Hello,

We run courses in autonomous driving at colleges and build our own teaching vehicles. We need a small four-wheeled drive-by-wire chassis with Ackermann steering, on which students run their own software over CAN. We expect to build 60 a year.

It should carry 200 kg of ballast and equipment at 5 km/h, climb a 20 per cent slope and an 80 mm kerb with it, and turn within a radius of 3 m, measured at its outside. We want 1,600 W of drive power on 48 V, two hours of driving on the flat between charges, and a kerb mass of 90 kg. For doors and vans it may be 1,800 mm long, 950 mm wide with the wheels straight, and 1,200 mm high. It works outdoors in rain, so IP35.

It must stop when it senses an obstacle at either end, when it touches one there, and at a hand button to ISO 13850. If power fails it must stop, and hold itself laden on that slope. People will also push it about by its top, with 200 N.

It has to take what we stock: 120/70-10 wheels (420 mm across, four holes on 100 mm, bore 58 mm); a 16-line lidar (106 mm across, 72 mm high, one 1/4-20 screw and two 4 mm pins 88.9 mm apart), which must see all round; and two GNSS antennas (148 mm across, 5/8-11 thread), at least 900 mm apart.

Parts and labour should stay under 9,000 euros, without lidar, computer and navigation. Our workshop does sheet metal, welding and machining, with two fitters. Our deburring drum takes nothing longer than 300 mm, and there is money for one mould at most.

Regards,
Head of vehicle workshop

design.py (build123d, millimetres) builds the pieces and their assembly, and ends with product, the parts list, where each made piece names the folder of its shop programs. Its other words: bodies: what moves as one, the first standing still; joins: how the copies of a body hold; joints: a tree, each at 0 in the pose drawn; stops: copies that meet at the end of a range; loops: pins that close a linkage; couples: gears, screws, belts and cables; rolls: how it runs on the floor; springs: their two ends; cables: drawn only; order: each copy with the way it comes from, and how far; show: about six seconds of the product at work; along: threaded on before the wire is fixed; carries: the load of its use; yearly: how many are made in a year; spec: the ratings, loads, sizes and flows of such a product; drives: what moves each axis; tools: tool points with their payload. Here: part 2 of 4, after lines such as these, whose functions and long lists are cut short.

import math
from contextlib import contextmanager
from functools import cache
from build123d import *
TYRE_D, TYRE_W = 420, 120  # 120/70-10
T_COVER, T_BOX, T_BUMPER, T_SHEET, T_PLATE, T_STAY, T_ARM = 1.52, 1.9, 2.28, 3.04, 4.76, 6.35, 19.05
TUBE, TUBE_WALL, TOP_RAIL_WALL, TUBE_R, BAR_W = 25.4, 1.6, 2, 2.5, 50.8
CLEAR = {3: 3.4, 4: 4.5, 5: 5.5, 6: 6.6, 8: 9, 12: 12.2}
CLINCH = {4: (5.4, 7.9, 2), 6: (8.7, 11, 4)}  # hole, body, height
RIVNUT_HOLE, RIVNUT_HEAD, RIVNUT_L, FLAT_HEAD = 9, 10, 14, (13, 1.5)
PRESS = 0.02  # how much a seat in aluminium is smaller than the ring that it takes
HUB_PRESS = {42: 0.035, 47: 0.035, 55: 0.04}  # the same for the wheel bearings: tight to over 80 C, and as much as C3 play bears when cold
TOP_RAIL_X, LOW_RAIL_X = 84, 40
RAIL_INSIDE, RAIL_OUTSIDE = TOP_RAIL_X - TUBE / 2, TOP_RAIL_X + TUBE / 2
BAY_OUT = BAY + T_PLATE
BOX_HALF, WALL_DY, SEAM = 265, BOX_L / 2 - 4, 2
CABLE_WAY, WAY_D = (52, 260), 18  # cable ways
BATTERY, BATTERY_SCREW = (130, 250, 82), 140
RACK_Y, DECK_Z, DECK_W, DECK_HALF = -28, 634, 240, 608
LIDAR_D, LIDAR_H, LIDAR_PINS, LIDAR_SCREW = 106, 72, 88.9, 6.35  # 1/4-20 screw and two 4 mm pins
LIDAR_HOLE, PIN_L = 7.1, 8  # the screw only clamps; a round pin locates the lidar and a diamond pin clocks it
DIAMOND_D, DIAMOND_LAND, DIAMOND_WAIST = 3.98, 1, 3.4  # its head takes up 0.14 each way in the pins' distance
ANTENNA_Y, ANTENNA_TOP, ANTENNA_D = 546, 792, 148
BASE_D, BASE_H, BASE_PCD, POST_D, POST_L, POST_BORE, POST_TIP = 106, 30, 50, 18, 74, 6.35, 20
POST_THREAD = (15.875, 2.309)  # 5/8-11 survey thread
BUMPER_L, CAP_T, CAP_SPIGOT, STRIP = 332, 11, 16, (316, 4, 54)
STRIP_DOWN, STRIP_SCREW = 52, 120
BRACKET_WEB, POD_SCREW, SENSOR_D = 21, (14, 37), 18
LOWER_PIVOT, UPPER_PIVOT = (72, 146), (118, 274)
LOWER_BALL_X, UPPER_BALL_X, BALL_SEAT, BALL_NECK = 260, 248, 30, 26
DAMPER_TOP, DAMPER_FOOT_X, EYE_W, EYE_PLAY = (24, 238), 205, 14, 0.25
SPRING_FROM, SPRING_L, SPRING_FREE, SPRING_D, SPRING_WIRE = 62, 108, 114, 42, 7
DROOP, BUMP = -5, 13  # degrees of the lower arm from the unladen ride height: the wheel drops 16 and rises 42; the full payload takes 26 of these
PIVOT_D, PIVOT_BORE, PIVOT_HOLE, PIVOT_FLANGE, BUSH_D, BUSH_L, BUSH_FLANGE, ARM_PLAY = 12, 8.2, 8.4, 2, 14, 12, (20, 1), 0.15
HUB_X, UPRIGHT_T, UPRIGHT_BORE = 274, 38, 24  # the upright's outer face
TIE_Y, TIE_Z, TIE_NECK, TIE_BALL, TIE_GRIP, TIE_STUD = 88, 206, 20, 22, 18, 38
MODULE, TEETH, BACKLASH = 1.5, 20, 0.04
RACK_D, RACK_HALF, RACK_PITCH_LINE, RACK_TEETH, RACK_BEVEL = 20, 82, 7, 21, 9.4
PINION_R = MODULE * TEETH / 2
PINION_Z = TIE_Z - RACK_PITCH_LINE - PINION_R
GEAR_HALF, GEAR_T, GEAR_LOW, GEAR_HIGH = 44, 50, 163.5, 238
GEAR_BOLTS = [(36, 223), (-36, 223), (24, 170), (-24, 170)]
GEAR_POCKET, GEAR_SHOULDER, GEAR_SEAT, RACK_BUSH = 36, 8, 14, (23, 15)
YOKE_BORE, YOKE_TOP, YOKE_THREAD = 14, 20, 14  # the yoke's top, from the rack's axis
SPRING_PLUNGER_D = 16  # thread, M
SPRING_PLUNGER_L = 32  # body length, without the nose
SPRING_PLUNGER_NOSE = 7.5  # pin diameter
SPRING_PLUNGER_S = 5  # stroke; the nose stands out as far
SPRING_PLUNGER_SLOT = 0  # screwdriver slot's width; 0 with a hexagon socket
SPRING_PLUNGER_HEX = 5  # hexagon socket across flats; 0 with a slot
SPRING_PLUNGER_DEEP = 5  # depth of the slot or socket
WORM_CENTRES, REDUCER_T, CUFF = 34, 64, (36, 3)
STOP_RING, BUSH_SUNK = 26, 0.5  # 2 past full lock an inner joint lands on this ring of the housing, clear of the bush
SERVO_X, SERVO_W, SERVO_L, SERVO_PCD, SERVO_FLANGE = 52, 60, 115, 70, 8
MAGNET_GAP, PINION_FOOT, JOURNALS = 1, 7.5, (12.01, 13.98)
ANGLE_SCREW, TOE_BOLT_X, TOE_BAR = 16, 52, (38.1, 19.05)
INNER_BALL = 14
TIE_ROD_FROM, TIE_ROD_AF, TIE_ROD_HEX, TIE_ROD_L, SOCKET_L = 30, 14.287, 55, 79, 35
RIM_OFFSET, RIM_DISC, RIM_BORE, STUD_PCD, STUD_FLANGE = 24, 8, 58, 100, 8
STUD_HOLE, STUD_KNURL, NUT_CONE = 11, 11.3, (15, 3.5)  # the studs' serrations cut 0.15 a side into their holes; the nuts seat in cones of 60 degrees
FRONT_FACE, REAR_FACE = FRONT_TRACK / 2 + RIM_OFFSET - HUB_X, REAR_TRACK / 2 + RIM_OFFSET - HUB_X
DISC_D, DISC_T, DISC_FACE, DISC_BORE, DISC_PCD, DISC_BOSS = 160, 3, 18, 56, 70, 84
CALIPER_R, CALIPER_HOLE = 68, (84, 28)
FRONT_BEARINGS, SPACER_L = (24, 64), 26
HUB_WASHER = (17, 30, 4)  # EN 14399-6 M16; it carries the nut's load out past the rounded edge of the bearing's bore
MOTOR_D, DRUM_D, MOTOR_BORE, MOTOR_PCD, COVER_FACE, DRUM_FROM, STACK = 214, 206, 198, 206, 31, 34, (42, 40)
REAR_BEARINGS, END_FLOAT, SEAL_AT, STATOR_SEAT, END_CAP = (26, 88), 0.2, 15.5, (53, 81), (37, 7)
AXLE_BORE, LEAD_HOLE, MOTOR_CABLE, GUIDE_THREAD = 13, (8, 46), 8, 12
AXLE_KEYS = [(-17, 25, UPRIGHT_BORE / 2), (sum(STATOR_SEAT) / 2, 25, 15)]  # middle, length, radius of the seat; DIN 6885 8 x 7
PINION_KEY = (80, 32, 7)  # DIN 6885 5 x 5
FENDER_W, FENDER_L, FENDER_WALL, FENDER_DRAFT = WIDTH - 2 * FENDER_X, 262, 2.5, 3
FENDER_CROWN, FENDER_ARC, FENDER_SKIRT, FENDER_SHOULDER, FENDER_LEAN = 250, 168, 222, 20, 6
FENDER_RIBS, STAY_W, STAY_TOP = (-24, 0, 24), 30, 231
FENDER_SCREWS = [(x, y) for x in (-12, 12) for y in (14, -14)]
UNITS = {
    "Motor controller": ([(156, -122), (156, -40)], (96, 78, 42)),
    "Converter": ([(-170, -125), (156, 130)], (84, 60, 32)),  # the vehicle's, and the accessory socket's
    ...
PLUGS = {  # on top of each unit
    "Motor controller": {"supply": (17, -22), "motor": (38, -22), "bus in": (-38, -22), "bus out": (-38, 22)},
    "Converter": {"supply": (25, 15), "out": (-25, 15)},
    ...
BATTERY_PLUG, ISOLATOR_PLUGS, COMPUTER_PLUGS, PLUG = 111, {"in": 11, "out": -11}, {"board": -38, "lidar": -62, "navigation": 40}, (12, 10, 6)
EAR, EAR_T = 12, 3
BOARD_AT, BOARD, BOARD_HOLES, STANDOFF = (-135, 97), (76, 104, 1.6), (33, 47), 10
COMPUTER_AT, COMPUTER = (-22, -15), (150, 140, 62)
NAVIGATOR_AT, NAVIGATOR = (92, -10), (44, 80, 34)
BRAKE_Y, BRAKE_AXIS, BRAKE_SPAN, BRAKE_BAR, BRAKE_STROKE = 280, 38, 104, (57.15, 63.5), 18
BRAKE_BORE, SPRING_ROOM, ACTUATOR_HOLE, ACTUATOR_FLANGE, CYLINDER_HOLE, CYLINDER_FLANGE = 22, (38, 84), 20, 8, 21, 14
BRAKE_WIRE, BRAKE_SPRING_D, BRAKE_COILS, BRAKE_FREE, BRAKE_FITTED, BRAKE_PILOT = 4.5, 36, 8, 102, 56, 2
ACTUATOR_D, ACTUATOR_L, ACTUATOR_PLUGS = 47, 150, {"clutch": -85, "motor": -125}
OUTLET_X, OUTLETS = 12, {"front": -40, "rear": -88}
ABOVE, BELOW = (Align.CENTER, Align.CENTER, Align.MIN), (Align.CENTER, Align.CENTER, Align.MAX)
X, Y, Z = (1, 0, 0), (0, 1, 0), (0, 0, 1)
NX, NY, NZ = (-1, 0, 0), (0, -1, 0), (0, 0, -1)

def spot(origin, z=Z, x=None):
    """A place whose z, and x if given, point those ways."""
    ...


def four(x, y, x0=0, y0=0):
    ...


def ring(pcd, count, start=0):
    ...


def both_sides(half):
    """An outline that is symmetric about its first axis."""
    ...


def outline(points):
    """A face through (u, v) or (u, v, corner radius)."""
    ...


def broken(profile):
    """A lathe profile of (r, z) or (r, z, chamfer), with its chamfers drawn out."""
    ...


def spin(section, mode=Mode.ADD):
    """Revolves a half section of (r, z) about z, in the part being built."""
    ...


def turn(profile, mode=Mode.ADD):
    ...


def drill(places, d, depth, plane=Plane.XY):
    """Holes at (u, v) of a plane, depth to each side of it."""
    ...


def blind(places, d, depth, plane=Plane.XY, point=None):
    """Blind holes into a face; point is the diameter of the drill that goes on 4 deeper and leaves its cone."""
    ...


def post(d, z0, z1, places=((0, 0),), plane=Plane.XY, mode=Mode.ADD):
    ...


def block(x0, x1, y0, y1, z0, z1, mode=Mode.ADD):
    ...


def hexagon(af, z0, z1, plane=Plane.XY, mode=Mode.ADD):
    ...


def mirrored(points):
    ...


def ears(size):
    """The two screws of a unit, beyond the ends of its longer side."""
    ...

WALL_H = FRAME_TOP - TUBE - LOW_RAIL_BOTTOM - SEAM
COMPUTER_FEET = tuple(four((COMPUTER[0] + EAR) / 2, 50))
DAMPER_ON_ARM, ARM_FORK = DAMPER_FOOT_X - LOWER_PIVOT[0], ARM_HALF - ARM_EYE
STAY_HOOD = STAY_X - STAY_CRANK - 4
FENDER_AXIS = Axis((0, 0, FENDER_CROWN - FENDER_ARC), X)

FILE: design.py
@cache
def fender_body(inset):
    """The fender's skin, or with an inset the room under it: a crowned section swept round an axis above the wheel's, and a hood over the stay."""
    half, arc, low = FENDER_W / 2 - inset, FENDER_ARC - inset, FENDER_SKIRT - FENDER_AXIS.position.Z - 10
    top = half - (arc - 7 - low) * math.tan(math.radians(FENDER_DRAFT))
    section = Plane.XZ.shift_origin(FENDER_AXIS.position) * outline(mirrored([(half, low), (top, arc - 7, FENDER_SHOULDER - inset), (36, arc, 50 - inset)]))
    with BuildPart(mode=Mode.PRIVATE) as body:
        revolve(section.rotate(FENDER_AXIS, -70), FENDER_AXIS, 140)
        hood = outline(mirrored([(50 - 1.2 * inset, FENDER_SKIRT - 16), (28 - 0.6 * inset, FENDER_CROWN - 7 - inset, 10 - inset)]))
        extrude(Plane.YZ.offset(-30) * hood, FENDER_W, dir=NX)
        split(bisect_by=Plane(origin=(STAY_HOOD + inset, 0, STAY_TOP), z_dir=(1, 0, -math.tan(math.radians(FENDER_DRAFT / 2)))))
    return body.part


@cache
def fender_skin():
    """The outside, with three ribs fore and aft that sink into the crown at both ends."""
    radius, proud, at = 138, 1.5, 27
    axis = Axis((0, 0, FENDER_CROWN + proud - radius), X)
    with BuildPart(mode=Mode.PRIVATE) as skin:
        add(fender_body(0))
        for x in FENDER_RIBS:
            section = Plane.XZ.shift_origin((x, 0, FENDER_CROWN + proud)) * outline(mirrored([(5, -4), (1, 0, 1.5)]))
            rib = revolve(section.rotate(axis, -26), axis, 52, mode=Mode.PRIVATE)
            add([rib.rotate(FENDER_AXIS, s * at) for s in (-1, 1)])
    return skin.part


@cache
def fender_room():
    """The inside, less four screw bosses."""
    with BuildPart(mode=Mode.PRIVATE) as room:
        add(fender_body(FENDER_WALL))
        with Locations(*((*p, STAY_TOP) for p in FENDER_SCREWS)):
            Cone(3.5, 3.8, 20, align=ABOVE, mode=Mode.SUBTRACT)
            Cone(1.45, 1.3, 16, align=ABOVE)
    return room.part


@cache
def fender_plan():
    """Its outline from above, with draft."""
    with BuildPart(mode=Mode.PRIVATE) as plan:
        with BuildSketch(Plane.XY.offset(FENDER_CROWN - 100)):
            RectangleRounded(160, FENDER_L + 4, 62)
        extrude(amount=110, taper=FENDER_DRAFT)
        block(STAY_HOOD - 5, 0, -52, 52, FENDER_CROWN - 100, FENDER_CROWN + 10)
    return plan.part


@cache
def make_fender():
    """x runs outboard from the tyre's middle; the origin lies on the axle."""
    with BuildPart() as fender:
        add(fender_skin())
        add(fender_plan(), mode=Mode.INTERSECT)
        add(fender_room(), mode=Mode.SUBTRACT)
        drill([(0, 0)], 2 * FENDER_SKIRT, FENDER_W, Plane.YZ)
    return fender.part


# ================================================================ hubs and hub motors: z along the axle
SHANK_END = -UPRIGHT_T - 12
SHANK = [(10, SHANK_END, 1.2), (10, 2 - UPRIGHT_T), (8.8, 2 - UPRIGHT_T), (8.8, 5 - UPRIGHT_T), (11.99, 5 - UPRIGHT_T, 0.5), (11.99, 0)]  # M20 x 1.5
SPINDLE_END, SPINDLE_RELIEF = FRONT_BEARINGS[1] + HUB_WASHER[2] + 35, (74.5, 77.5)
SPINDLE_PROFILE = [(0, SHANK_END), *SHANK, (15.5, 0, 0.5), (15.5, 16), (13.5, 20), (13.5, FRONT_BEARINGS[0], 0.3), (10, FRONT_BEARINGS[0]), (10, SPINDLE_RELIEF[0], 0.5),
                   *((6.8, z) for z in SPINDLE_RELIEF), (8, SPINDLE_RELIEF[1]), (8, SPINDLE_END, 1.2), (0, SPINDLE_END)]  # M16 x 1.5
SPACER_PROFILE = [(10.25, 0, 0.3), (13.5, 0, 0.3), (13.5, SPACER_L, 0.3), (10.25, SPACER_L, 0.3)]
DISC_SEAT = [(DISC_BORE / 2, DISC_FACE - 3, 0.5), (DISC_BORE / 2, DISC_FACE), (DISC_BOSS / 2, DISC_FACE, 0.5)]
PILOT = RIM_BORE / 2 - 0.05
SEAT_42, SEAT_47, SEAT_55 = ((d - tight) / 2 for d, tight in HUB_PRESS.items())
HUB_END = FRONT_FACE + 11
HUB_PROFILE = [(SEAT_47, DISC_FACE - 3, 0.5), *DISC_SEAT, (DISC_BOSS / 2, DISC_FACE + 10), (30, DISC_FACE + 10), (30, FRONT_FACE - STUD_FLANGE), (61, FRONT_FACE - STUD_FLANGE), (61, FRONT_FACE, 0.5),
               (PILOT, FRONT_FACE), (PILOT, HUB_END, 1), (SEAT_47, HUB_END, 0.5), (SEAT_47, HUB_END - 4), (24.2, HUB_END - 4), (24.2, HUB_END - 7), (SEAT_47, HUB_END - 7),
               (SEAT_47, FRONT_BEARINGS[1]), (20.5, FRONT_BEARINGS[1]), (20.5, FRONT_BEARINGS[1] - SPACER_L), (SEAT_47, FRONT_BEARINGS[1] - SPACER_L)]
AXLE_END, BORE_END = REAR_BEARINGS[1] + 12, LEAD_HOLE[1] + 1
AXLE_PROFILE = [(AXLE_BORE / 2, SHANK_END), *SHANK, (15, 0, 1), (15, REAR_BEARINGS[0] + 13), (18.5, REAR_BEARINGS[0] + 13, 0.3), (18.5, STATOR_SEAT[0], 0.3), (15, STATOR_SEAT[0]),
                (15, STATOR_SEAT[1]), (14.3, STATOR_SEAT[1]), (14.3, STATOR_SEAT[1] + 1.6), (15, STATOR_SEAT[1] + 1.6), (15, STATOR_SEAT[1] + 5, 0.5), (13, STATOR_SEAT[1] + 5),
                (13, REAR_BEARINGS[1] - END_FLOAT, 0.3), (10, REAR_BEARINGS[1] - END_FLOAT), (10, AXLE_END, 0.8), (4, AXLE_END), (4, AXLE_END - GUIDE_THREAD),  # M8
                (3.4, AXLE_END - GUIDE_THREAD), (3.4, AXLE_END - GUIDE_THREAD - 4), (0, AXLE_END - GUIDE_THREAD - 6), (0, BORE_END + 0.3 * AXLE_BORE), (AXLE_BORE / 2, BORE_END)]
COVER_PROFILE = [(23.5, DISC_FACE - 3, 0.5), *DISC_SEAT, (DISC_BOSS / 2, COVER_FACE), (MOTOR_D / 2, COVER_FACE, 0.5), (MOTOR_D / 2, DRUM_FROM), (MOTOR_BORE / 2 - 0.02, DRUM_FROM),
                 (MOTOR_BORE / 2 - 0.02, DRUM_FROM + 2, 0.5), (DISC_BOSS / 2, DRUM_FROM + 2), (DISC_BOSS / 2 - 3, REAR_BEARINGS[0] + 13), (SEAT_55, REAR_BEARINGS[0] + 13, 0.5),
                 (SEAT_55, REAR_BEARINGS[0]), (22, REAR_BEARINGS[0]), (22, SEAL_AT + 7), (23.5, SEAL_AT + 7)]
DRUM_BAND, DRUM_END = DRUM_FROM + 17, REAR_FACE + 13
DRUM_PROFILE = [(MOTOR_BORE / 2, DRUM_FROM, 0.5), (MOTOR_D / 2, DRUM_FROM, 0.5), (MOTOR_D / 2, DRUM_BAND), (DRUM_D / 2, DRUM_BAND + 4), (DRUM_D / 2, REAR_FACE, 3), (PILOT, REAR_FACE),
                (PILOT, DRUM_END, 2), (END_CAP[0] / 2, DRUM_END, 0.5), (END_CAP[0] / 2, AXLE_END), (SEAT_42, AXLE_END), (SEAT_42, REAR_BEARINGS[1], 0.5),
                (MOTOR_BORE / 2 - 3, REAR_BEARINGS[1]), (MOTOR_BORE / 2 - 3, sum(STACK)), (MOTOR_BORE / 2, sum(STACK))]
WHEEL_STUDS, DISC_SCREWS, MOTOR_SCREWS = ring(STUD_PCD, 4, 45), ring(DISC_PCD, 4), ring(MOTOR_PCD, 6)


def inboard(z):
    return Plane(origin=(0, 0, z), x_dir=X, z_dir=NZ)


def key_place(z, length, r, way=NY, depth=4):
    """Where a key lies, on the floor of its keyway."""
    return spot((way[0] * (r - depth), way[1] * (r - depth), z), way, Z)


def keyway(place, length, width):
    extrude(place * outline([(*p, width / 2 - 0.01) for p in both_sides([(length / 2, width / 2), (-length / 2, width / 2)])]), width, dir=Plane(place).z_dir, mode=Mode.SUBTRACT)


@cache
def make_spindle():
    """Its key holds it while either nut is tightened."""
    with BuildPart() as spindle:
        turn(SPINDLE_PROFILE)
        keyway(key_place(*AXLE_KEYS[0]), AXLE_KEYS[0][1], 8)
    return spindle.part


@cache
def make_bearing_spacer():
    with BuildPart() as spacer:
        turn(SPACER_PROFILE)
    return spacer.part


@cache
def make_front_hub():
    with BuildPart() as hub:
        turn(HUB_PROFILE)
        drill(WHEEL_STUDS, STUD_HOLE, STUD_FLANGE, Plane.XY.offset(FRONT_FACE))
        drill(DISC_SCREWS, 6, 10, Plane.XY.offset(DISC_FACE))
    return hub.part


@cache
def make_motor_axle():
    """A guide bar of 20, screwed into its end, leads the drum's bearing down against the magnets' pull; a puller on the wheel studs bears on the same end."""
    with BuildPart() as axle:
        turn(AXLE_PROFILE)
        for key in AXLE_KEYS:
            keyway(key_place(*key), key[1], 8)
        blind([(0, 0)], LEAD_HOLE[0], 20, Plane(origin=(0, -20, LEAD_HOLE[1]), z_dir=NY))  # the leads come out here
    return axle.part


@cache
def make_motor_cover():
    with BuildPart() as cover:
        turn(COVER_PROFILE)
        drill(MOTOR_SCREWS, CLEAR[4], 5, Plane.XY.offset(COVER_FACE))
        blind(DISC_SCREWS, 6, 11, inboard(DISC_FACE), 5)
    return cover.part


@cache
def make_motor_drum():
    """Bored right through for the guide bar; a sealing cap closes it."""
    with BuildPart() as drum:
        turn(DRUM_PROFILE)
        drill(WHEEL_STUDS, STUD_HOLE, STUD_FLANGE, Plane.XY.offset(REAR_FACE))
        blind(MOTOR_SCREWS, 4, 10, inboard(DRUM_FROM), 3.3)
    return drum.part


# ================================================================ steering gear
PRESSURE = math.radians(20)
PINION_FACE = (GEAR_SEAT + 4, GEAR_SEAT + 24)
PINION_END = GEAR_T + REDUCER_T - 1
HOLDER_PROFILE = [(0, MAGNET_GAP + 3), (3.05, MAGNET_GAP + 3), (3.05, MAGNET_GAP), (5, MAGNET_GAP, 0.3), (5, PINION_FOOT), (3, PINION_FOOT), (3, PINION_FOOT + 4), (0, PINION_FOOT + 4)]


def pinion_profile(stock=0):
    """With stock on its two journals, before they are ground."""
    seat, shaft = (d / 2 + stock for d in JOURNALS)
    return [(0, PINION_FOOT + 4.5), (3.05, PINION_FOOT + 4.5), (3.05, PINION_FOOT), (seat, PINION_FOOT, 0.5 + stock), (seat, GEAR_SEAT), (7.5, GEAR_SEAT), (7.5, PINION_FACE[0]),
            (PINION_R + MODULE, PINION_FACE[0], 0.5), (PINION_R + MODULE, PINION_FACE[1], 0.5), (9, PINION_FACE[1]), (9, GEAR_T - 4, 0.3), (shaft, GEAR_T - 4),
            (shaft, PINION_END, 0.8 + stock), (3, PINION_END), (3, PINION_END - 14), (2.5, PINION_END - 14), (2.5, PINION_END - 18), (0, PINION_END - 19.5)]  # M6


@cache
def make_magnet_holder():
    """Keeps the angle sensor's magnet clear of the steel shaft, which would short its field."""
    with BuildPart() as holder:
        turn(HOLDER_PROFILE)
    return holder.part


def tooth_gap():
    """The involute gap that lies on the x axis."""
    base, root, tip = PINION_R * math.cos(PRESSURE), PINION_R - 1.25 * MODULE, PINION_R + MODULE + 0.3
    involute = lambda r: math.tan(a := math.acos(base / r)) - a
    half = lambda r: (math.pi * MODULE / 2 + BACKLASH) / (2 * PINION_R) - involute(PINION_R) + involute(r)
    flank = [(r * math.cos(half(r)), r * math.sin(half(r))) for r in (base + (tip - base) * k / 5 for k in range(6))]
    foot = (root * math.cos(half(base)), root * math.sin(half(base)))
    with BuildSketch(mode=Mode.PRIVATE) as gap:
        with BuildLine():
            Spline(*flank)
            Spline(*((u, -v) for u, v in flank))
            Polyline(flank[0], foot, (foot[0], -foot[1]), (flank[0][0], -flank[0][1]))
            Line(flank[-1], (flank[-1][0], -flank[-1][1]))
        make_face()
    return gap.sketch_local


@cache
def make_pinion():
    """z runs from the bulkhead toward the reducer; a tooth points along x."""
    with BuildPart() as pinion:
        turn(pinion_profile())
        with BuildSketch(Plane.XY.offset(PINION_FACE[0])):
            with PolarLocations(0, TEETH, 180 / TEETH):
                add(tooth_gap())
        extrude(amount=PINION_FACE[1] - PINION_FACE[0], mode=Mode.SUBTRACT)
        keyway(key_place(*PINION_KEY, X, 3), PINION_KEY[1], 5)
    return pinion.part


RACK_FLAT = RACK_TEETH * math.pi * MODULE / 2
RACK_PROFILE = both_sides([(0, RACK_HALF - 22.55), (4.25, RACK_HALF - 20), (4.25, RACK_HALF - 16), (5, RACK_HALF - 16), (5, RACK_HALF), (RACK_D / 2 - 0.02, RACK_HALF, 0.8)])  # M10


@cache
def make_rack():
    """Along x, teeth down. The flat and two bevels run from end to end, so that only the ground round touches the bushes."""
    root, tip, lean = 1.25 * MODULE - RACK_PITCH_LINE, -RACK_D / 2, math.tan(PRESSURE)
    half = lambda z: math.pi * MODULE / 4 - (z + RACK_PITCH_LINE) * lean
    flat, reach = -RACK_PITCH_LINE - MODULE, RACK_BEVEL * math.sqrt(2)
    with BuildPart() as rack:
        revolve(Plane(origin=(0, 0, 0), x_dir=Y, z_dir=NZ) * outline(broken(RACK_PROFILE)), Axis.X)
        extrude(Plane.YZ * outline(mirrored([(reach + flat, flat), (reach, 0), (reach, RACK_D)])), RACK_HALF, both=True, mode=Mode.INTERSECT)
        with BuildSketch(Plane.XZ):
            with GridLocations(math.pi * MODULE, 0, RACK_TEETH, 1):
                add(outline(mirrored([(half(tip + 1), tip + 1), (half(root), root)])))
        extrude(amount=RACK_D, both=True, mode=Mode.SUBTRACT)
    return rack.part


RACK_IN_GEAR, PINION_SEAT = TIE_Y - BAY_OUT, 24 - PRESS / 2


@cache
def make_steering_housing():
    """y runs from the bulkhead's face, z from the pinion's axis."""
    face, rack = Plane.XZ, Plane.YZ.shift_origin((0, RACK_IN_GEAR, TIE_Z - PINION_Z))
    with BuildPart() as housing:
        block(-GEAR_HALF, GEAR_HALF, 0, GEAR_T, GEAR_LOW - PINION_Z, GEAR_HIGH - PINION_Z)
        for d, y in ((20, 0), (PINION_SEAT, GEAR_SHOULDER), (GEAR_POCKET, GEAR_SEAT)):
            post(d, -y, -GEAR_T, plane=face, mode=Mode.SUBTRACT)
        drill([(0, 0)], RACK_BUSH[0] - PRESS, GEAR_HALF, rack)
        with BuildSketch(*(rack.offset(s * GEAR_HALF) for s in (-1, 1))):  # grooves for the gaiters' cuffs, round the end stops
            Circle(CUFF[0] / 2)
            Circle(STOP_RING / 2, mode=Mode.SUBTRACT)
        extrude(amount=CUFF[1], both=True, mode=Mode.SUBTRACT)
        drill([(x, z - PINION_Z) for x, z in GEAR_BOLTS], CLEAR[6], GEAR_T, face)
        blind(mirrored([(ANGLE_SCREW, 0)]), 3, 7, face, 2.5)
        post(YOKE_BORE, TIE_Z - PINION_Z, GEAR_HIGH - PINION_Z, [(0, RACK_IN_GEAR)], mode=Mode.SUBTRACT)
        blind([(0, RACK_IN_GEAR)], 16, YOKE_THREAD, Plane.XY.offset(GEAR_HIGH - PINION_Z))
    return housing.part


@cache
def make_rack_yoke():
    """Rides on the rack's back, over the pinion. An adjustable spring plunger presses it down, and so keeps the mesh shut as it wears."""
    with BuildPart() as yoke:
        turn([(0, 0), (YOKE_BORE / 2 - 0.2, 0), (YOKE_BORE / 2 - 0.2, YOKE_TOP, 0.5), (0, YOKE_TOP)])
        drill([(0, 0)], RACK_D - 0.04, YOKE_BORE, Plane.YZ)
        block(-YOKE_BORE, YOKE_BORE, -YOKE_BORE, YOKE_BORE, 0, 8, Mode.SUBTRACT)
    return yoke.part


@cache
def make_toe_bar():
    with BuildPart() as bar:
        block(-RACK_HALF, RACK_HALF, 0, TOE_BAR[0], -TOE_BAR[1] / 2, TOE_BAR[1] / 2)
        for s in (-1, 1):
            blind([(0, 0)], 10, 16, Plane(origin=(s * RACK_HALF, RACK_IN_GEAR, 0), z_dir=(s, 0, 0)), 8.5)
        blind(mirrored([(TOE_BOLT_X, 0)]), 6, 14, Plane.XZ, 5)
    return bar.part


TIE_ROD_PROFILE = [(0, 22.6), (4.25, 20), (4.25, 16), (5, 16), (5, 0), (9, 0), (9, TIE_ROD_HEX), (3.8, TIE_ROD_HEX), (3.8, TIE_ROD_HEX + 3), (5, TIE_ROD_HEX + 3), (5, TIE_ROD_L, 1), (0, TIE_ROD_L)]


@cache
def make_tie_rod():
    with BuildPart() as rod:
        turn(TIE_ROD_PROFILE)
        hexagon(TIE_ROD_AF, 0, TIE_ROD_L, mode=Mode.INTERSECT)
    return rod.part


ACTUATOR_SCREWS, CYLINDER_SCREWS = four(ACTUATOR_HOLE, ACTUATOR_HOLE), [(0, s * CYLINDER_HOLE) for s in (-1, 1)]
SEAT_Z = BRAKE_PILOT + BRAKE_FITTED
SEAT_PROFILE = [(4, SEAT_Z - 12), (13, SEAT_Z - 12, 1), (13, SEAT_Z), (BRAKE_SPRING_D / 2, SEAT_Z), (BRAKE_SPRING_D / 2, SEAT_Z + 5, 0.5), (8, SEAT_Z + 5), (8, SEAT_Z + 14, 0.5), (4, SEAT_Z + 14)]  # M8


@cache
def make_brake_block():
    """Joins the electric cylinder, at -y, to the master cylinder, and houses the spring that applies the brakes."""
    front = Plane(origin=(0, -BRAKE_SPAN / 2, BRAKE_AXIS), x_dir=Z, z_dir=NY)
    with BuildPart() as part:
        Box(BRAKE_BAR[0], BRAKE_SPAN, BRAKE_BAR[1], align=ABOVE)
        drill([(0, BRAKE_AXIS)], BRAKE_BORE, BRAKE_SPAN, Plane.XZ)
        blind([(0, 0)], *SPRING_ROOM, front)
        blind(ACTUATOR_SCREWS, 5, 11, front, 4.2)
        blind(CYLINDER_SCREWS, 6, 13, Plane(origin=(0, BRAKE_SPAN / 2, BRAKE_AXIS), x_dir=Z, z_dir=Y), 5)
        blind(both_sides([(0, LOW_RAIL_X)]), 6, 12, Plane(origin=(0, 0, 0), x_dir=X, z_dir=NZ), 5)
    return part.part


@cache
def make_brake_spring():
    with BuildPart() as spring:
        Cylinder(BRAKE_SPRING_D / 2, BRAKE_FITTED, align=ABOVE)
        Cylinder(BRAKE_SPRING_D / 2 - BRAKE_WIRE, BRAKE_FITTED, align=ABOVE, mode=Mode.SUBTRACT)
    return spring.part


@cache
def make_spring_seat():
    """Takes the brake spring's push, and couples the electric cylinder's rod to the master piston."""
    with BuildPart() as seat:
        turn(SEAT_PROFILE)
    return seat.part


@cache
def make_control_board():
    with BuildPart() as board:  # the vehicle control unit
        Box(*BOARD, align=ABOVE)
        drill(four(*BOARD_HOLES), 3.2, 2 * BOARD[2])
    return board.part


# ================================================================ standard parts
HEADS = {"ISO4762": {3: (5.5, 3, 2.5), 4: (7, 4, 3), 5: (8.5, 5, 4), 6: (10, 6, 5), 8: (13, 8, 6)}, "ISO7380": {3: (5.7, 1.65, 2), 4: (7.6, 2.2, 2.5), 5: (9.5, 2.75, 3), 6: (10.5, 3.3, 4), 8: (14, 4.4, 5)}}
NUTS = {"ISO10511 M4": (4, 7, 3.2, 5), "ISO7040 M8": (8, 13, 6.8, 9.2), "ISO7040 M12": (12, 18, 10.8, 14.4), "ISO10511 M16x1.5": (16, 24, 14.8, 19.6), "ISO4035 M10": (10, 16, 5, 5),
        "ISO4035 M16": (16, 24, 8, 8)}
BEARINGS = {"6204": (20, 47, 14, 28.6), "6004": (20, 42, 12, 27), "6006": (30, 55, 13, 38), "6901": (12, 24, 6, 15.8)}


@cache
def screw(name):
    kind, size = name.split(" M")
    d, length = map(int, size.split("x"))
    head, high, key = HEADS[kind][d]
    crown = [(head / 2, high, high / 10)] if kind == "ISO4762" else [(head / 2, 0.15 * high), (0.45 * head, 0.42 * high), (0.36 * head, 0.72 * high), (0.62 * key, high)]
    with BuildPart() as part:
        turn([(0, -length), (d / 2, -length, 0.1 * d), (d / 2, 0), (head / 2, 0), *crown, (0, high)])
        hexagon(key, 0.45 * high, high, mode=Mode.SUBTRACT)
    return part.part


@cache
def nut(name):
    d, af, thread, high = NUTS[name]
    collar = [(0.47 * af, thread), (0.4 * af, high)] if high > thread else []
    with BuildPart() as part:
        turn([(d / 2, 0), (af / 2, 0), (0.58 * af, 0.06 * af), (0.58 * af, thread - 0.06 * af), (af / 2, thread), *collar, (d / 2, high)])
        hexagon(af, 0, high, mode=Mode.INTERSECT)
    return part.part


@cache
def turned(*profile):
    """A bought part that is round throughout."""
    with BuildPart() as part:
        turn(profile)
    return part.part


def sleeve(bore, outside, z0, z1):
    return turned((bore / 2, z0), (outside / 2, z0), (outside / 2, z1), (bore / 2, z1))


def inner_ring(size):
    bore, _, width, shoulder = BEARINGS[size]
    return turned((bore / 2, 0, 0.5), (shoulder / 2, 0), (shoulder / 2, width), (bore / 2, width, 0.5))


def outer_ring(size):
    _, outside, width, shoulder = BEARINGS[size]
    seal, land = shoulder / 2 + 0.05, (shoulder + 3 * outside) / 8 - 1
    return turned((seal, 0.3), (land, 0.3), (land, 0), (outside / 2, 0, 0.5), (outside / 2, width, 0.5), (land, width), (land, width - 0.3), (seal, width - 0.3))


def clinch_nut(d):
    hole, body, high = CLINCH[d]
    return turned((d / 2, -0.9), (hole / 2, -0.9), (hole / 2, 0), (body / 2, 0), (body / 2, high), (d / 2, high))


def clinch_stud(d, length):
    return turned((0, 0), (d / 2, 0), (d / 2, length, 0.12 * d), (0, length))


def make_rivet_nut():
    return turned((3.6, 0), (RIVNUT_HEAD / 2, 0), (RIVNUT_HOLE / 2, -0.5), (RIVNUT_HOLE / 2, -RIVNUT_L, 0.4), (3, -RIVNUT_L), (3, -7.5), (3.6, -7.5))


def make_lid_nut():
    head, high = FLAT_HEAD
    return turned((3.6, high), (head / 2, high, 0.3), (head / 2, 0), (RIVNUT_HOLE / 2, 0), (RIVNUT_HOLE / 2, -19, 0.6), (0, -19), (0, -16), (3, -16), (3, -5), (3.6, -5))


@cache
def make_axle_nut():
    with BuildPart() as part:
        turn([(10, 0), (16, 0, 0.8), (16, 6), (13.8, 6), (13.8, 10, 1), (10, 10)])
        with PolarLocations(16, 4):
            Box(4, 4, 20, mode=Mode.SUBTRACT)
    return part.part


def tapping_screw(length):
    return turned((0, -length), (0.35, -length), (1.75, 2.8 - length), (1.75, 0), (3.3, 0), (3.3, 1.7), (2.25, 2.9), (0, 2.9))


@cache
def make_lidar_screw():
    with BuildPart() as part:
        turn([(0, -9.5), (LIDAR_SCREW / 2, -9.5, 0.6), (LIDAR_SCREW / 2, 0), (5.5, 0), (5.5, 0.8), (3, 3.4), (0, 3.4)])
        hexagon(4, 1.2, 3.4, mode=Mode.SUBTRACT)
    return part.part


def slug(d, length, edge):
    return turned((0, 0), (d / 2, 0, edge), (d / 2, length, edge), (0, length))


@cache
def make_diamond_pin():
    """A round shank, and a head that bears only on two lands, which lie along x."""
    r, land = DIAMOND_D / 2, DIAMOND_LAND / 2
    reach = math.sqrt(r**2 - land**2)
    with BuildPart() as pin:
        turn([(0, T_SHEET), (r, T_SHEET), (r, PIN_L, 0.5), (0, PIN_L)])
        extrude(outline(both_sides([(DIAMOND_D, land), (reach, land), (0, DIAMOND_WAIST / 2), (-reach, land), (-DIAMOND_D, land)])), PIN_L, dir=Z, mode=Mode.INTERSECT)
        turn([(0, 0), (2, 0, 0.4), (2, T_SHEET), (0, T_SHEET)])
    return pin.part


def grommet(hole, bore, t, lip=2.2, rim=3.5):
    r, rim = hole / 2, hole / 2 + rim
    return turned((bore / 2, -t - lip, 0.4), (rim, -t - lip, 0.8), (rim, -t), (r, -t), (r, 0), (rim, 0), (rim, lip, 0.8), (bore / 2, lip, 0.4))


@cache
def snap_bushing(t):
    """The open kind, which goes round cables that already have their plugs."""
    r = WAY_D / 2 - 0.05
    with BuildPart() as bushing:
        turn([(7.5, -t - 2.5), (r - 0.4, -t - 2.5), (r + 0.45, -t - 0.5), (r + 0.45, -t - 0.1), (r, -t - 0.1), (r, 0), (10.5, 0), (10.5, 1.2, 0.4), (7.5, 1.2, 0.5)])
        block(-1.5, 1.5, 0, WAY_D, -2 * t, t, Mode.SUBTRACT)
    return bushing.part


def make_axle_seal():
    """Drawn free: it goes into the axle's bore, and is squeezed by 15 per cent onto the cable."""
    return turned((MOTOR_CABLE / 2, -2), (8.5, -2, 0.5), (8.5, 0), (AXLE_BORE / 2 + 0.45, 0), (AXLE_BORE / 2 + 0.45, 9, 1), (MOTOR_CABLE / 2, 9))


@cache
def make_seam_sealant():
    """The bead beside and over a wall of the tub, in that wall's coordinates."""
    x, z = RAIL_OUTSIDE + SEAM, WALL_H + SEAM
    with BuildPart() as bead:
        extrude(Plane.XZ * outline([(RAIL_OUTSIDE, 0), (x, 0), (x, WALL_H), (BOX_HALF, WALL_H), (BOX_HALF, z), (RAIL_OUTSIDE, z)]), T_BOX / 2, both=True)
    return bead.part


GAITER_FROM = GEAR_HALF - CUFF[1]
GAITER_L = RACK_HALF + INNER_BALL + 4 - GAITER_FROM


def make_rack_gaiter():
    """z runs from the steering housing to the round end of the inner joint, which its small cuff grips."""
    folds = [(22 if k % 2 else 15, 6 + 4 * k) for k in range(13)]
    return turned((CUFF[0] / 2, 0, 0.5), (CUFF[0] / 2, 4), *folds, (15, GAITER_L), (13, GAITER_L), (13, GAITER_L - 4.5), *((r - 1.5, z) for r, z in folds[::-1]), (13.5, 0))


@cache
def tube_plug(w):
    with BuildPart() as plug:
        with BuildSketch():
            RectangleRounded(w, TUBE, TUBE_R)
        extrude(amount=2.5)
        with BuildSketch():
            RectangleRounded(w - 2 * TUBE_WALL, TUBE - 2 * TUBE_WALL, 1.5)
            Rectangle(w - 8, TUBE - 8, mode=Mode.SUBTRACT)
        extrude(amount=-7)
    return plug.part


@cache
def key(length, width, high):
    with BuildPart() as part:
        with BuildSketch():
            SlotOverall(length, width)
        extrude(amount=high)
    return part.part


@cache
def make_circlip():
    with BuildPart() as clip:
        with BuildSketch():
            with Locations((0, 0.7)):
                Circle(17.1)
            with Locations((0, -15.5)):
                Rectangle(12.2, 6)
            Circle(14.3, mode=Mode.SUBTRACT)
            with Locations((0, -15)):
                Rectangle(4.2, 12, mode=Mode.SUBTRACT)
        extrude(amount=1.5)
        drill(mirrored([(4.1, -16.3)]), 2, 2)
    return clip.part


@cache
def make_wheel_nut():
    with BuildPart() as dome:
        turn([(5, -NUT_CONE[1]), (STUD_HOLE / 2, -NUT_CONE[1]), (NUT_CONE[0] / 2, 0), (8.5, 1.7), (9.8, 2.5), (9.8, 8), (8.5, 9), (7.6, 9), (7.6, 12.4), (0, 12.4), (0, 12), (5, 12)])
        hexagon(17, -NUT_CONE[1], 13, mode=Mode.INTERSECT)
        with Locations((0, 0, 12.4)):
            Sphere(7.6, arc_size1=0, align=ABOVE)
    return dome.part


def make_wheel_stud():
    knurl = (STUD_HOLE + PRESS) / 2  # the serrations are drawn as far as the hole's wall, into which they sink
    return turned((0, -3), (7.5, -3, 0.5), (7.5, 0), (knurl, 0), (knurl, STUD_FLANGE - 1), (5, STUD_FLANGE - 0.5), (5, 26, 0.8), (0, 26))


def make_spring_plunger_body():
    lip = 0.15 * SPRING_PLUNGER_D
    with BuildPart() as body:
        with Locations((0, 0, -SPRING_PLUNGER_L / 2)):
            Cylinder(SPRING_PLUNGER_D / 2, SPRING_PLUNGER_L)
        chamfer(body.edges().filter_by(GeomType.CIRCLE), 0.1 * SPRING_PLUNGER_D)
        with Locations((0, 0, -lip / 2)):
            Cylinder(SPRING_PLUNGER_NOSE / 2 + 0.05, lip, mode=Mode.SUBTRACT)
        with Locations((0, 0, -lip - 0.35 * SPRING_PLUNGER_L)):
            Cylinder(SPRING_PLUNGER_NOSE / 2 + 0.08 * SPRING_PLUNGER_D, 0.7 * SPRING_PLUNGER_L, mode=Mode.SUBTRACT)  # room for the spring
        if SPRING_PLUNGER_SLOT:
            with Locations((0, 0, SPRING_PLUNGER_DEEP / 2 - SPRING_PLUNGER_L)):
                Box(2 * SPRING_PLUNGER_D, SPRING_PLUNGER_SLOT, SPRING_PLUNGER_DEEP, mode=Mode.SUBTRACT)
        else:
            with BuildSketch(Plane.XY.offset(-SPRING_PLUNGER_L)):
                RegularPolygon(SPRING_PLUNGER_HEX / 2, 6, major_radius=False)
            extrude(amount=SPRING_PLUNGER_DEEP, mode=Mode.SUBTRACT)
    return body.part

def make_spring_plunger_pin():
    lip = 0.15 * SPRING_PLUNGER_D
    with BuildPart() as pin:
        with Locations((0, 0, (SPRING_PLUNGER_S - lip) / 2)):
            Cylinder(SPRING_PLUNGER_NOSE / 2, SPRING_PLUNGER_S + lip)
        fillet(pin.edges().filter_by(GeomType.CIRCLE).sort_by(Axis.Z)[-1], 0.42 * SPRING_PLUNGER_NOSE)
        with Locations((0, 0, -lip - 0.1 * SPRING_PLUNGER_D - 0.01)):
            Cylinder(SPRING_PLUNGER_NOSE / 2 + 0.07 * SPRING_PLUNGER_D, 0.2 * SPRING_PLUNGER_D + 0.02)  # the collar, stops under the lip
    return pin.part


@cache
def make_rack_bush():
    d, length = RACK_BUSH
    with BuildPart() as bush:
        turn([(RACK_D / 2, 0, 0.3), (d / 2 - 0.36, 0), (d / 2, 1), (d / 2, length - 1), (d / 2 - 0.36, length), (RACK_D / 2, length, 0.3)])
        block(-0.142, 0.142, -d, 0, 0, length, Mode.SUBTRACT)  # its joint
    return bush.part


def make_pivot_bush():
    d, t = BUSH_FLANGE
    return turned((PIVOT_D / 2, t - BUSH_L), (BUSH_D / 2, t - BUSH_L, 0.3), (BUSH_D / 2, 0), (d / 2, 0), (d / 2, t), (PIVOT_D / 2, t, 0.5))


@cache
def make_standoff():
    with BuildPart() as part:
        hexagon(5.5, 0, STANDOFF)
        drill([(0, 0)], 3, STANDOFF)
        drill([(0, 0), (0, 0, STANDOFF)], 3.4, 0.4)
    return part.part


# ================================================================ bought units: wheels
BEAD_R, BEAD_HALF, LIP_R = 127, 48, 136  # 10 inch rim


@cache
def make_tyre():
    r, w = TYRE_D / 2, TYRE_W / 2
    outer = [(BEAD_R, BEAD_HALF), (LIP_R + 0.5, BEAD_HALF), (LIP_R + 1, BEAD_HALF + 5), (158, w, 60), (r - 2.5, w, 17), (r, 20, 200)]
    inner = [(r - 10, w - 6, 14), (158, w - 6, 50), (LIP_R + 4, BEAD_HALF - 8), (BEAD_R, BEAD_HALF - 9)]
    with BuildPart() as tyre:
        spin(outline(both_sides(outer)) - outline(both_sides([(BEAD_R - 1, BEAD_HALF - 9), *inner[::-1]])))
        for z in (-33, -11, 11, 33):
            turn([(r - 5, z - 1.3), (r + 1, z - 2), (r + 1, z + 2), (r - 5, z + 1.3)], Mode.SUBTRACT)
        for s in (-1, 1):  # the seam where the tread meets the sidewall, and the sipes in the shoulder
            turn([(r - 24, s * (w + 1)), (r - 22, s * (w - 1.2)), (r - 20, s * (w + 1))], Mode.SUBTRACT)
        with Locations((0, 0, w - 10), (0, 0, 10 - w)), PolarLocations(r, 60):
            Box(12, 2, 20, mode=Mode.SUBTRACT)
    return tyre.part


@cache
def make_rim():
    """z runs outboard from the tyre's middle."""
    b, h, face = BEAD_R, BEAD_HALF, RIM_OFFSET + RIM_DISC
    barrel = [(109, 19, 4), (b - 4, 29, 5), (b - 4, h + 6, 5), (LIP_R, h + 6, 2.5), (LIP_R, h, 1), (b, h), (b, 26, 4), (113, 16, 4)]
    disc = [(RIM_BORE / 2, RIM_OFFSET), (64, RIM_OFFSET), (80, RIM_OFFSET + 4, 10), (124, RIM_OFFSET + 3), (124, face + 14), (104, face + 10, 10), (76, face + 10, 12), (62, face, 3), (RIM_BORE / 2, face)]
    with BuildPart() as rim:
        spin(outline(both_sides(barrel)))
        spin(outline(disc))
        with BuildSketch(Plane.XY.offset(face)):  # four pressed pockets between the nuts
            with PolarLocations(0, 4):
                add(outline(both_sides([(68, 20, 6), (92, 46, 8), (106, 18, 30)])))
        extrude(amount=25, mode=Mode.SUBTRACT)
        drill(WHEEL_STUDS, STUD_HOLE, 2 * face)
        with Locations(*((*p, face) for p in WHEEL_STUDS)):
            Cone(STUD_HOLE / 2, NUT_CONE[0] / 2, NUT_CONE[1], align=BELOW, mode=Mode.SUBTRACT)
        post(6, face, face + 20, ring(222, 1, 45))  # valve
    return rim.part


def make_hub_cap():
    return turned((0, 2.5), (19, 1.5), (22.2, -0.5), (22.2, -6.8), (23.2, -6.8), (23.95, -4.6), (23.95, -4.1), (23.4, -4.1), (23.4, 0), (25.5, 0), (25.5, 1), (19, 3), (0, 4))


def make_end_cap():
    d, high = END_CAP
    return turned((0, 0), (d / 2, 0, 0.4), (d / 2, -high, 0.8), (d / 2 - 2, -high), (d / 2 - 2, -2), (0, -2))


@cache
def make_caliper():
    """z as the hub's, x away from the axle."""
    r, y = CALIPER_HOLE
    with BuildPart() as caliper:
        extrude(Plane.XY.offset(T_PLATE) * outline(both_sides([(52, 20, 8), (r - 8, y + 9, 8), (r + 9, y + 9, 8), (r + 13, 15, 20)])), DISC_FACE + 10 - T_PLATE, dir=Z)
        post(33, -8, T_PLATE, [(CALIPER_R, 0)])
        post(10, -16, -8, [(CALIPER_R, 0)])  # banjo
        post(DISC_D + 4, DISC_FACE - DISC_T - 0.4, DISC_FACE + 0.4, mode=Mode.SUBTRACT)
        blind(both_sides([CALIPER_HOLE]), 8, 13, inboard(T_PLATE))
    return caliper.part


# ================================================================ bought units: joints and dampers, about their ball's centre
def socket(ball, neck, swing):
    """The room for a ball stud that leaves along z, in the part being built."""
    with Locations((0, 0, 0)):
        Sphere(ball / 2 + 0.03, mode=Mode.SUBTRACT)
    lean = math.radians(swing)
    turn([(0, 0), (neck / 2 / math.cos(lean), 0), (neck / 2 / math.cos(lean) + 30 * math.tan(lean), 30), (0, 30)], Mode.SUBTRACT)


@cache
def ball_stud(ball, neck, collar, af, d, length):
    with BuildPart() as stud:
        Sphere(ball / 2)
        post(neck, 0, collar)
        if af:
            hexagon(af, collar - 5, collar)
        turn([(0, collar), (d / 2, collar), (d / 2, collar + length, 1), (0, collar + length)])
    return stud.part


@cache
def make_ball_joint_housing():
    r, h = BALL_SEAT / 2, T_ARM / 2
    with BuildPart() as housing:
        turn([(0, -h - 3), (r + 2.5, -h - 3, 1), (r + 2.5, -h), (r, -h), (r, h), (14.3, h), (14.3, h + 1.6), (r, h + 1.6), (r, h + 3.5), (r - 1.5, h + 5), (0, h + 5)])
        socket(20, 11, 21)
    return housing.part


@cache
def make_tie_end_socket():
    with BuildPart() as part:
        turn([(0, -14), (11, -14), (16, -8), (16, 9, 2.5), (0, 9)])
        post(15, 0, SOCKET_L, plane=Plane.YZ)
        blind([(0, 0)], 10, 18, Plane.YZ.offset(SOCKET_L))
        socket(TIE_BALL, 12, 22)
    return part.part


@cache
def make_inner_joint_housing():
    with BuildPart() as housing:
        turn([(0, -INNER_BALL - 13), (5, -INNER_BALL - 13, 1), (5, -INNER_BALL), (13, -INNER_BALL), (13, 6, 1.5), (0, 6)])
        for s in (-1, 1):  # spanner flats
            block(s * 11, s * 14, -14, 14, -INNER_BALL, -4, Mode.SUBTRACT)
        socket(16, 8, 24)
    return housing.part


def damper_line(angle):
    """From the upper eye to the lower, in x and z, with the lower arm raised by that angle."""
    return Vector(LOWER_PIVOT) + Vector(DAMPER_ON_ARM, 0).rotate(Axis.Z, angle) - Vector(DAMPER_TOP)


DAMPER_L = damper_line(0).length
DAMPER_OUT, DAMPER_IN = (DAMPER_L - damper_line(end).length for end in (DROOP, BUMP))
DAMPER_SWING = [round(math.copysign(damper_line(0).get_angle(damper_line(end)), end), 2) for end in (DROOP, BUMP)]
PISTON, SPRING_TO = (100, 110), SPRING_FROM + SPRING_L


def damper_eye(z, neck):
    post(20, -EYE_W / 2, EYE_W / 2, [(0, z)], Plane.XZ)
    block(-6, 6, -EYE_W / 2, EYE_W / 2, z, neck)
    drill([(0, z)], 8.1, EYE_W, Plane.XZ)


@cache
def make_damper_body():
    """z runs from the upper eye to the lower. The piston's room ends at a rubber buffer each way."""
    with BuildPart() as body:
        turn([(0, 24), (12, 24, 2), (12, SPRING_FROM - 6), (22, SPRING_FROM - 6, 1), (22, SPRING_FROM), (12, SPRING_FROM), (12, 128, 1), (5.03, 128),
              (5.03, PISTON[1] - DAMPER_OUT), (10.03, PISTON[1] - DAMPER_OUT), (10.03, PISTON[0] - DAMPER_IN), (0, PISTON[0] - DAMPER_IN)])
        damper_eye(0, 25)
    return body.part


@cache
def make_damper_rod():
    with BuildPart() as rod:
        turn([(0, PISTON[0]), (10, PISTON[0]), (10, PISTON[1]), (5, PISTON[1]), (5, SPRING_TO), (21, SPRING_TO), (21, SPRING_TO + 2), (6, SPRING_TO + 7), (0, SPRING_TO + 7)])
        damper_eye(DAMPER_L, SPRING_TO + 6)
    return rod.part


def make_damper_spring():
    return sleeve(SPRING_D - 2 * SPRING_WIRE, SPRING_D, 0, SPRING_L)


# ================================================================ bought units: motors
STATOR_D, YOKE_R, SLOTS, POLES, END_TURN = 184, 71, 36, 40, 4
TOOTH_W, TOOTH_TIP, SLOT_MOUTH, SLOT_LINER = 7, 1.5, 3, 0.2  # each tooth carries 15 turns; the three phases are in star


def stator_slot(liner=0):
    """The room between two parallel-sided teeth, on the x axis."""
    lean = math.pi / SLOTS
    half = lambda r: r * math.tan(lean) - (TOOTH_W / 2 + liner) / math.cos(lean)
    return outline(both_sides([(r, half(r)) for r in (YOKE_R + 1 + liner, STATOR_D / 2 - TOOTH_TIP - liner)]))


@cache
def make_stator():
    z, length = STACK
    with BuildPart() as stator:
        turn([(15.02, STATOR_SEAT[0]), (24, STATOR_SEAT[0]), (24, 61), (YOKE_R - 4, 61), (YOKE_R - 4, z), (STATOR_D / 2, z), (STATOR_D / 2, z + length), (YOKE_R - 4, z + length),
              (YOKE_R - 4, 65), (24, 65), (24, STATOR_SEAT[1]), (15.02, STATOR_SEAT[1])])
        with BuildSketch(Plane.XY.offset(z)):
            with PolarLocations(0, SLOTS):
                add(stator_slot())
            with PolarLocations(STATOR_D / 2, SLOTS):
                Rectangle(4 * TOOTH_TIP, SLOT_MOUTH)
        extrude(amount=length, mode=Mode.SUBTRACT)
        drill(ring(90, 6), 30, 100)
        block(-4, 4, -18.3, 0, 0, 100, Mode.SUBTRACT)
    return stator.part


@cache
def make_windings():
    z, length = STACK
    with BuildPart() as windings:
        for at in (z - END_TURN, z + length):
            turn([(YOKE_R + 1, at, 1), (YOKE_R + 19, at, 1), (YOKE_R + 19, at + END_TURN, 1), (YOKE_R + 1, at + END_TURN, 1)])
        with BuildSketch(Plane.XY.offset(z - END_TURN / 2)):
            with PolarLocations(0, SLOTS):
                add(stator_slot(SLOT_LINER))
        extrude(amount=length + END_TURN)
    return windings.part


@cache
def make_magnet_ring():
    z, length = STACK
    with BuildPart() as magnets:
        turn([(STATOR_D / 2 + 0.6, z), (MOTOR_BORE / 2 - 0.04, z), (MOTOR_BORE / 2 - 0.04, z + length, 0.6), (STATOR_D / 2 + 0.6, z + length)])
        with Locations((0, 0, z + length / 2)), PolarLocations(STATOR_D / 2 + 1.5, POLES):
            Box(3.6, 1.5, length, mode=Mode.SUBTRACT)
    return magnets.part


def plug(place):
    """A keyed socket with its plug in it, on the part being built."""
    with Locations(place):
        Box(PLUG[0], PLUG[1], 2 * PLUG[2])
    with Locations(place * Pos(0, PLUG[1] / 2, 0)):
        Box(3, 3, 2 * PLUG[2] - 2)


def make_shaft_seal():
    return turned((17, 0), (23.5, 0, 0.5), (23.5, 7, 0.5), (21.2, 7), (21.2, 2), (17.1, 2), (17.5, 6.6), (16.6, 6.6), (15, 5), (16.4, 2))


SERVO_FACE, SERVO_SCREWS = Plane(origin=(SERVO_X, REDUCER_T / 2, WORM_CENTRES), x_dir=Y, z_dir=X), ring(SERVO_PCD, 4, 45)
SERVO_PLUG = (SERVO_W / 2, 0, SERVO_L - 30)


@cache
def make_steering_gearbox():
    """y runs from the steering housing's face, z from the output's axis; the worm lies across the vehicle."""
    with BuildPart() as unit:
        post(66, 0, -REDUCER_T, plane=Plane.XZ)
        block(-42, 42, 0, REDUCER_T, 2, WORM_CENTRES + 24)
        block(-32, 32, 0, 16, -20, 2)
        with BuildSketch(SERVO_FACE):
            RectangleRounded(SERVO_W, SERVO_W, 3)
        extrude(amount=42 - SERVO_X)
        post(GEAR_POCKET - 0.1, 0, 3, plane=Plane.XZ)
        drill([(0, 0)], 25.1, 2 * REDUCER_T, Plane.XZ)
        post(54, 10 - REDUCER_T / 2, -10 - REDUCER_T / 2, plane=Plane.XZ, mode=Mode.SUBTRACT)
        blind([(x, z - PINION_Z) for x, z in GEAR_BOLTS], 6, 14, Plane.XZ)
        blind([(0, 0)], 50.05, 4, SERVO_FACE)
        blind([(0, 0)], 14.05, 32, SERVO_FACE)
        blind(SERVO_SCREWS, 5, 11, SERVO_FACE)
    return unit.part


@cache
def make_steering_motor():
    """z runs from its flange to its encoder; its keyed shaft goes into the hollow worm."""
    with BuildPart() as motor:
        with BuildSketch():
            RectangleRounded(SERVO_W, SERVO_W, 3)
        extrude(amount=SERVO_L)
        with Locations(*((*p, SERVO_FLANGE) for p in four(SERVO_W / 2, SERVO_W / 2))):
            Box(21, 21, SERVO_L, align=ABOVE, mode=Mode.SUBTRACT)
        post(50, -3, 0)
        post(14, -30, 0)
        drill(SERVO_SCREWS, CLEAR[5], SERVO_FLANGE)
        plug(spot(SERVO_PLUG, X))
    return motor.part


@cache
def make_worm_wheel():
    """In the pinion's coordinates."""
    near, far = (GEAR_T + REDUCER_T / 2 + s * 9.9 for s in (-1, 1))
    with BuildPart() as wheel:
        turn([(7, GEAR_T - 4), (12.5, GEAR_T - 4), (12.5, near), (26.5, near), (26.5, far), (12.5, far), (12.5, GEAR_T + REDUCER_T), (7, GEAR_T + REDUCER_T)])
        block(0, 9.3, -2.5, 2.5, 0, 200, Mode.SUBTRACT)
    return wheel.part


@cache
def make_angle_sensor():
    with BuildPart() as sensor:
        with BuildSketch():
            SlotOverall(41, 23)
        extrude(amount=5)
        post(21, 5, 14)
        drill(mirrored([(ANGLE_SCREW, 0)]), CLEAR[3], 5)
    return sensor.part


@cache
def make_brake_actuator():
    """It pulls the brake spring back through its clutch. When the clutch has no current the ball screw runs free, and the spring applies the brakes."""
    with BuildPart() as case:
        with BuildSketch():
            RectangleRounded(2 * ACTUATOR_HOLE + 11, 2 * ACTUATOR_HOLE + 11, 4)
        extrude(amount=-ACTUATOR_FLANGE)
        post(ACTUATOR_D, -ACTUATOR_L, 0)
        hexagon(13, -ACTUATOR_L - 8, -ACTUATOR_L)  # the release screw, which winds the spring back for towing
        for z in ACTUATOR_PLUGS.values():
            plug(spot((0, ACTUATOR_D / 2, z), Y))
        post(SPRING_ROOM[0] - 0.1, 0, BRAKE_PILOT)
        post(26, 0, BRAKE_PILOT + 8)
        post(12.1, -30, BRAKE_PILOT + 8, mode=Mode.SUBTRACT)
        post(22.1, -50, -40 + BRAKE_STROKE, mode=Mode.SUBTRACT)
        drill(ACTUATOR_SCREWS, CLEAR[5], ACTUATOR_FLANGE)
    return case.part


ROD_THREAD, PISTON_TIP = (SEAT_Z - 12, SEAT_Z - 1), BRAKE_SPAN - SEAT_Z - 1


def make_brake_rod():
    return turned((0, -50), (11, -50), (11, -40), (6, -40), (6, ROD_THREAD[0]), (4, ROD_THREAD[0]), (4, ROD_THREAD[1], 0.8), (0, ROD_THREAD[1]))


@cache
def make_master_cylinder():
    """Its reservoir stands along x, outside the top rail, where it is seen and filled."""
    with BuildPart() as body:
        with BuildSketch():
            SlotOverall(56, 26, rotation=90)
        extrude(amount=-CYLINDER_FLANGE)
        post(28, -100, 0)
        post(21.8, 0, 3)
        block(10, 48, -17, 17, -100, -52)
        post(24, 48, 55, [(0, -76)], Plane.YZ)
        post(14, -30, 22, [(OUTLET_X, z) for z in OUTLETS.values()], Plane.XZ)  # the two outlets, each with its pressure sensor
        post(8.1, -10, 3, mode=Mode.SUBTRACT)
        post(15.95, -30 - BRAKE_STROKE, -6, mode=Mode.SUBTRACT)
        drill(CYLINDER_SCREWS, CLEAR[6], CYLINDER_FLANGE)
    return body.part


def make_master_piston():
    return turned((0, -30), (7.93, -30), (7.93, -6), (4, -6), (4, PISTON_TIP, 0.8), (0, PISTON_TIP))


# ================================================================ bought units: electrics and sensors
@cache
def cased(size, screws, hole=4, fins=0, plugs=()):
    """A closed electronic unit on a foot plate, with screws at (x, y) beyond its ends, and plugs as (place, way)."""
    w, length, h = size
    reach = [2 * max(max(abs(p[i]) for p in screws) + EAR / 2, size[i] / 2) for i in (0, 1)]
    with BuildPart() as unit:
        with BuildSketch():
            RectangleRounded(w, length, 3)
        extrude(amount=h)
        with BuildSketch():
            RectangleRounded(*reach, 3)
        extrude(amount=EAR_T)
        drill(screws, CLEAR[hole], EAR_T)
        if fins:
            with Locations((0, 0, h)), GridLocations(0, length / (fins + 1), 1, fins):
                Box(w, length / (fins + 1) / 2, 10, mode=Mode.SUBTRACT)
        for at, way in plugs:
            plug(spot(at, way))
    return unit.part


def unit(name, fins=0):
    size = UNITS[name][1] if name in UNITS else NAVIGATOR
    return cased(size, tuple(ears(size)), 4, fins, tuple(((*at, size[2]), Z) for at in PLUGS[name].values()))


BATTERY_SCREWS, BATTERY_PLUG_Z, COMPUTER_PLUG_Z = tuple(four(LOW_RAIL_X, BATTERY_SCREW)), 66, 39


def make_battery():
    return cased(BATTERY, BATTERY_SCREWS, 6, 0, (((BATTERY[0] / 2 - 1, BATTERY_PLUG, BATTERY_PLUG_Z), X),))


def make_computer():
    return cased(COMPUTER, COMPUTER_FEET, 4, 12, tuple(((x, COMPUTER[1] / 2, COMPUTER_PLUG_Z), Y) for x in COMPUTER_PLUGS.values()))


@cache
def make_lidar():
    r = LIDAR_D / 2
    with BuildPart() as lidar:
        turn([(0, 0), (r, 0, 1), (r, 11), (r - 6, 11), (r - 6, LIDAR_H - 10), (r, LIDAR_H - 10), (r, LIDAR_H - 3), (r - 4, LIDAR_H - 0.5), (0, LIDAR_H)])
        blind([(0, 0)], LIDAR_SCREW, 8, inboard(0))
        blind([(0, s * LIDAR_PINS / 2) for s in (-1, 1)], 4.05, 6, inboard(0))
    return lidar.part


def make_lidar_window():
    return sleeve(LIDAR_D - 12, LIDAR_D - 3, 11, LIDAR_H - 10)


ANTENNA_H = ANTENNA_TOP - DECK_Z - BASE_H - POST_L


@cache
def make_antenna():
    r, h = ANTENNA_D / 2, ANTENNA_H
    with BuildPart() as antenna:
        with BuildSketch(Plane.XZ):
            with BuildLine():
                Polyline((0, h), (0, POST_TIP + 3), (POST_THREAD[0] / 2, POST_TIP + 3), (POST_THREAD[0] / 2, 0), (16, 0), (25, 4), (43, 21), (r - 7, 24))
                ThreePointArc((r - 7, 24), (r, 30), (r - 5, 36))
                Spline((r - 5, 36), (40, h - 6), (0, h), tangents=[(-1, 0.55), (-1, 0)])
            make_face()
        revolve(axis=Axis.Z)
        post(8, 8, 24, [(-38, 8)])  # the stub aerial of its radio link
        post(4.5, -28, 8, [(-38, 8)])
    return antenna.part


def make_range_sensor():
    return turned((0, -42), (SENSOR_D / 2, -42, 1), (SENSOR_D / 2, 0), (14, 0), (14, 1), (10, 1.7), (0, 2))


def ring_nut(d):
    return sleeve(d, d + 6, 0, 5)


@cache
def make_contact_strip():
    with BuildPart() as strip:
        block(-STRIP[0] / 2, STRIP[0] / 2, 0, STRIP[1], -STRIP[2] / 2, STRIP[2] / 2)
        chamfer(strip.faces().sort_by(Axis.Y)[-1].edges(), 2)
        post(4, 0, 10, mirrored([(STRIP_SCREW, 0)]), Plane.XZ)
    return strip.part


def panel_part(d, bezel, high, deep, recess=0):
    mouth = [(recess / 2, high), (recess / 2, 1), (0, 1)] if recess else [(0, high)]
    return turned((0, -deep), (d / 2, -deep, 1), (d / 2, 0), (bezel / 2, 0), (bezel / 2, high, 1), *mouth)


@cache
def make_key_switch():
    with BuildPart() as switch:
        add(panel_part(22, 30, 6, 32))
        block(-1, 1, -4, 4, 6, 14)
        post(20, -1.5, 1.5, [(0, 22)], Plane.YZ)
    return switch.part


def make_socket_cap():
    """Drawn free: it is stretched over the socket's bezel."""
    return turned((0, 8), (9.55, 8), (9.55, 1), (12, 1), (12, 10, 1), (0, 10))


ISOLATOR_DEEP = T_BOX + 36


@cache
def make_isolator():
    """Its neck comes through the tub's side from within."""
    with BuildPart() as switch:
        turn([(0, -ISOLATOR_DEEP), (22, -ISOLATOR_DEEP, 2), (22, -T_BOX), (11, -T_BOX), (11, 10, 1), (0, 10)])
        block(-2.5, 2.5, -10, 10, 10, 26)
        for x in ISOLATOR_PLUGS.values():
            plug(spot((x, 0, -ISOLATOR_DEEP), NZ))
    return switch.part


def make_stop_body():
    return turned((0, -13), (11, -13), (11, 0), (14.75, 0), (14.75, 11, 1), (9.2, 11), (9.2, 5), (0, 5))


def make_stop_head():
    return turned((0, 10), (9.1, 10), (9.1, 20), (20, 20, 1.5), (20, 30), (17, 36), (10, 39), (0, 39))
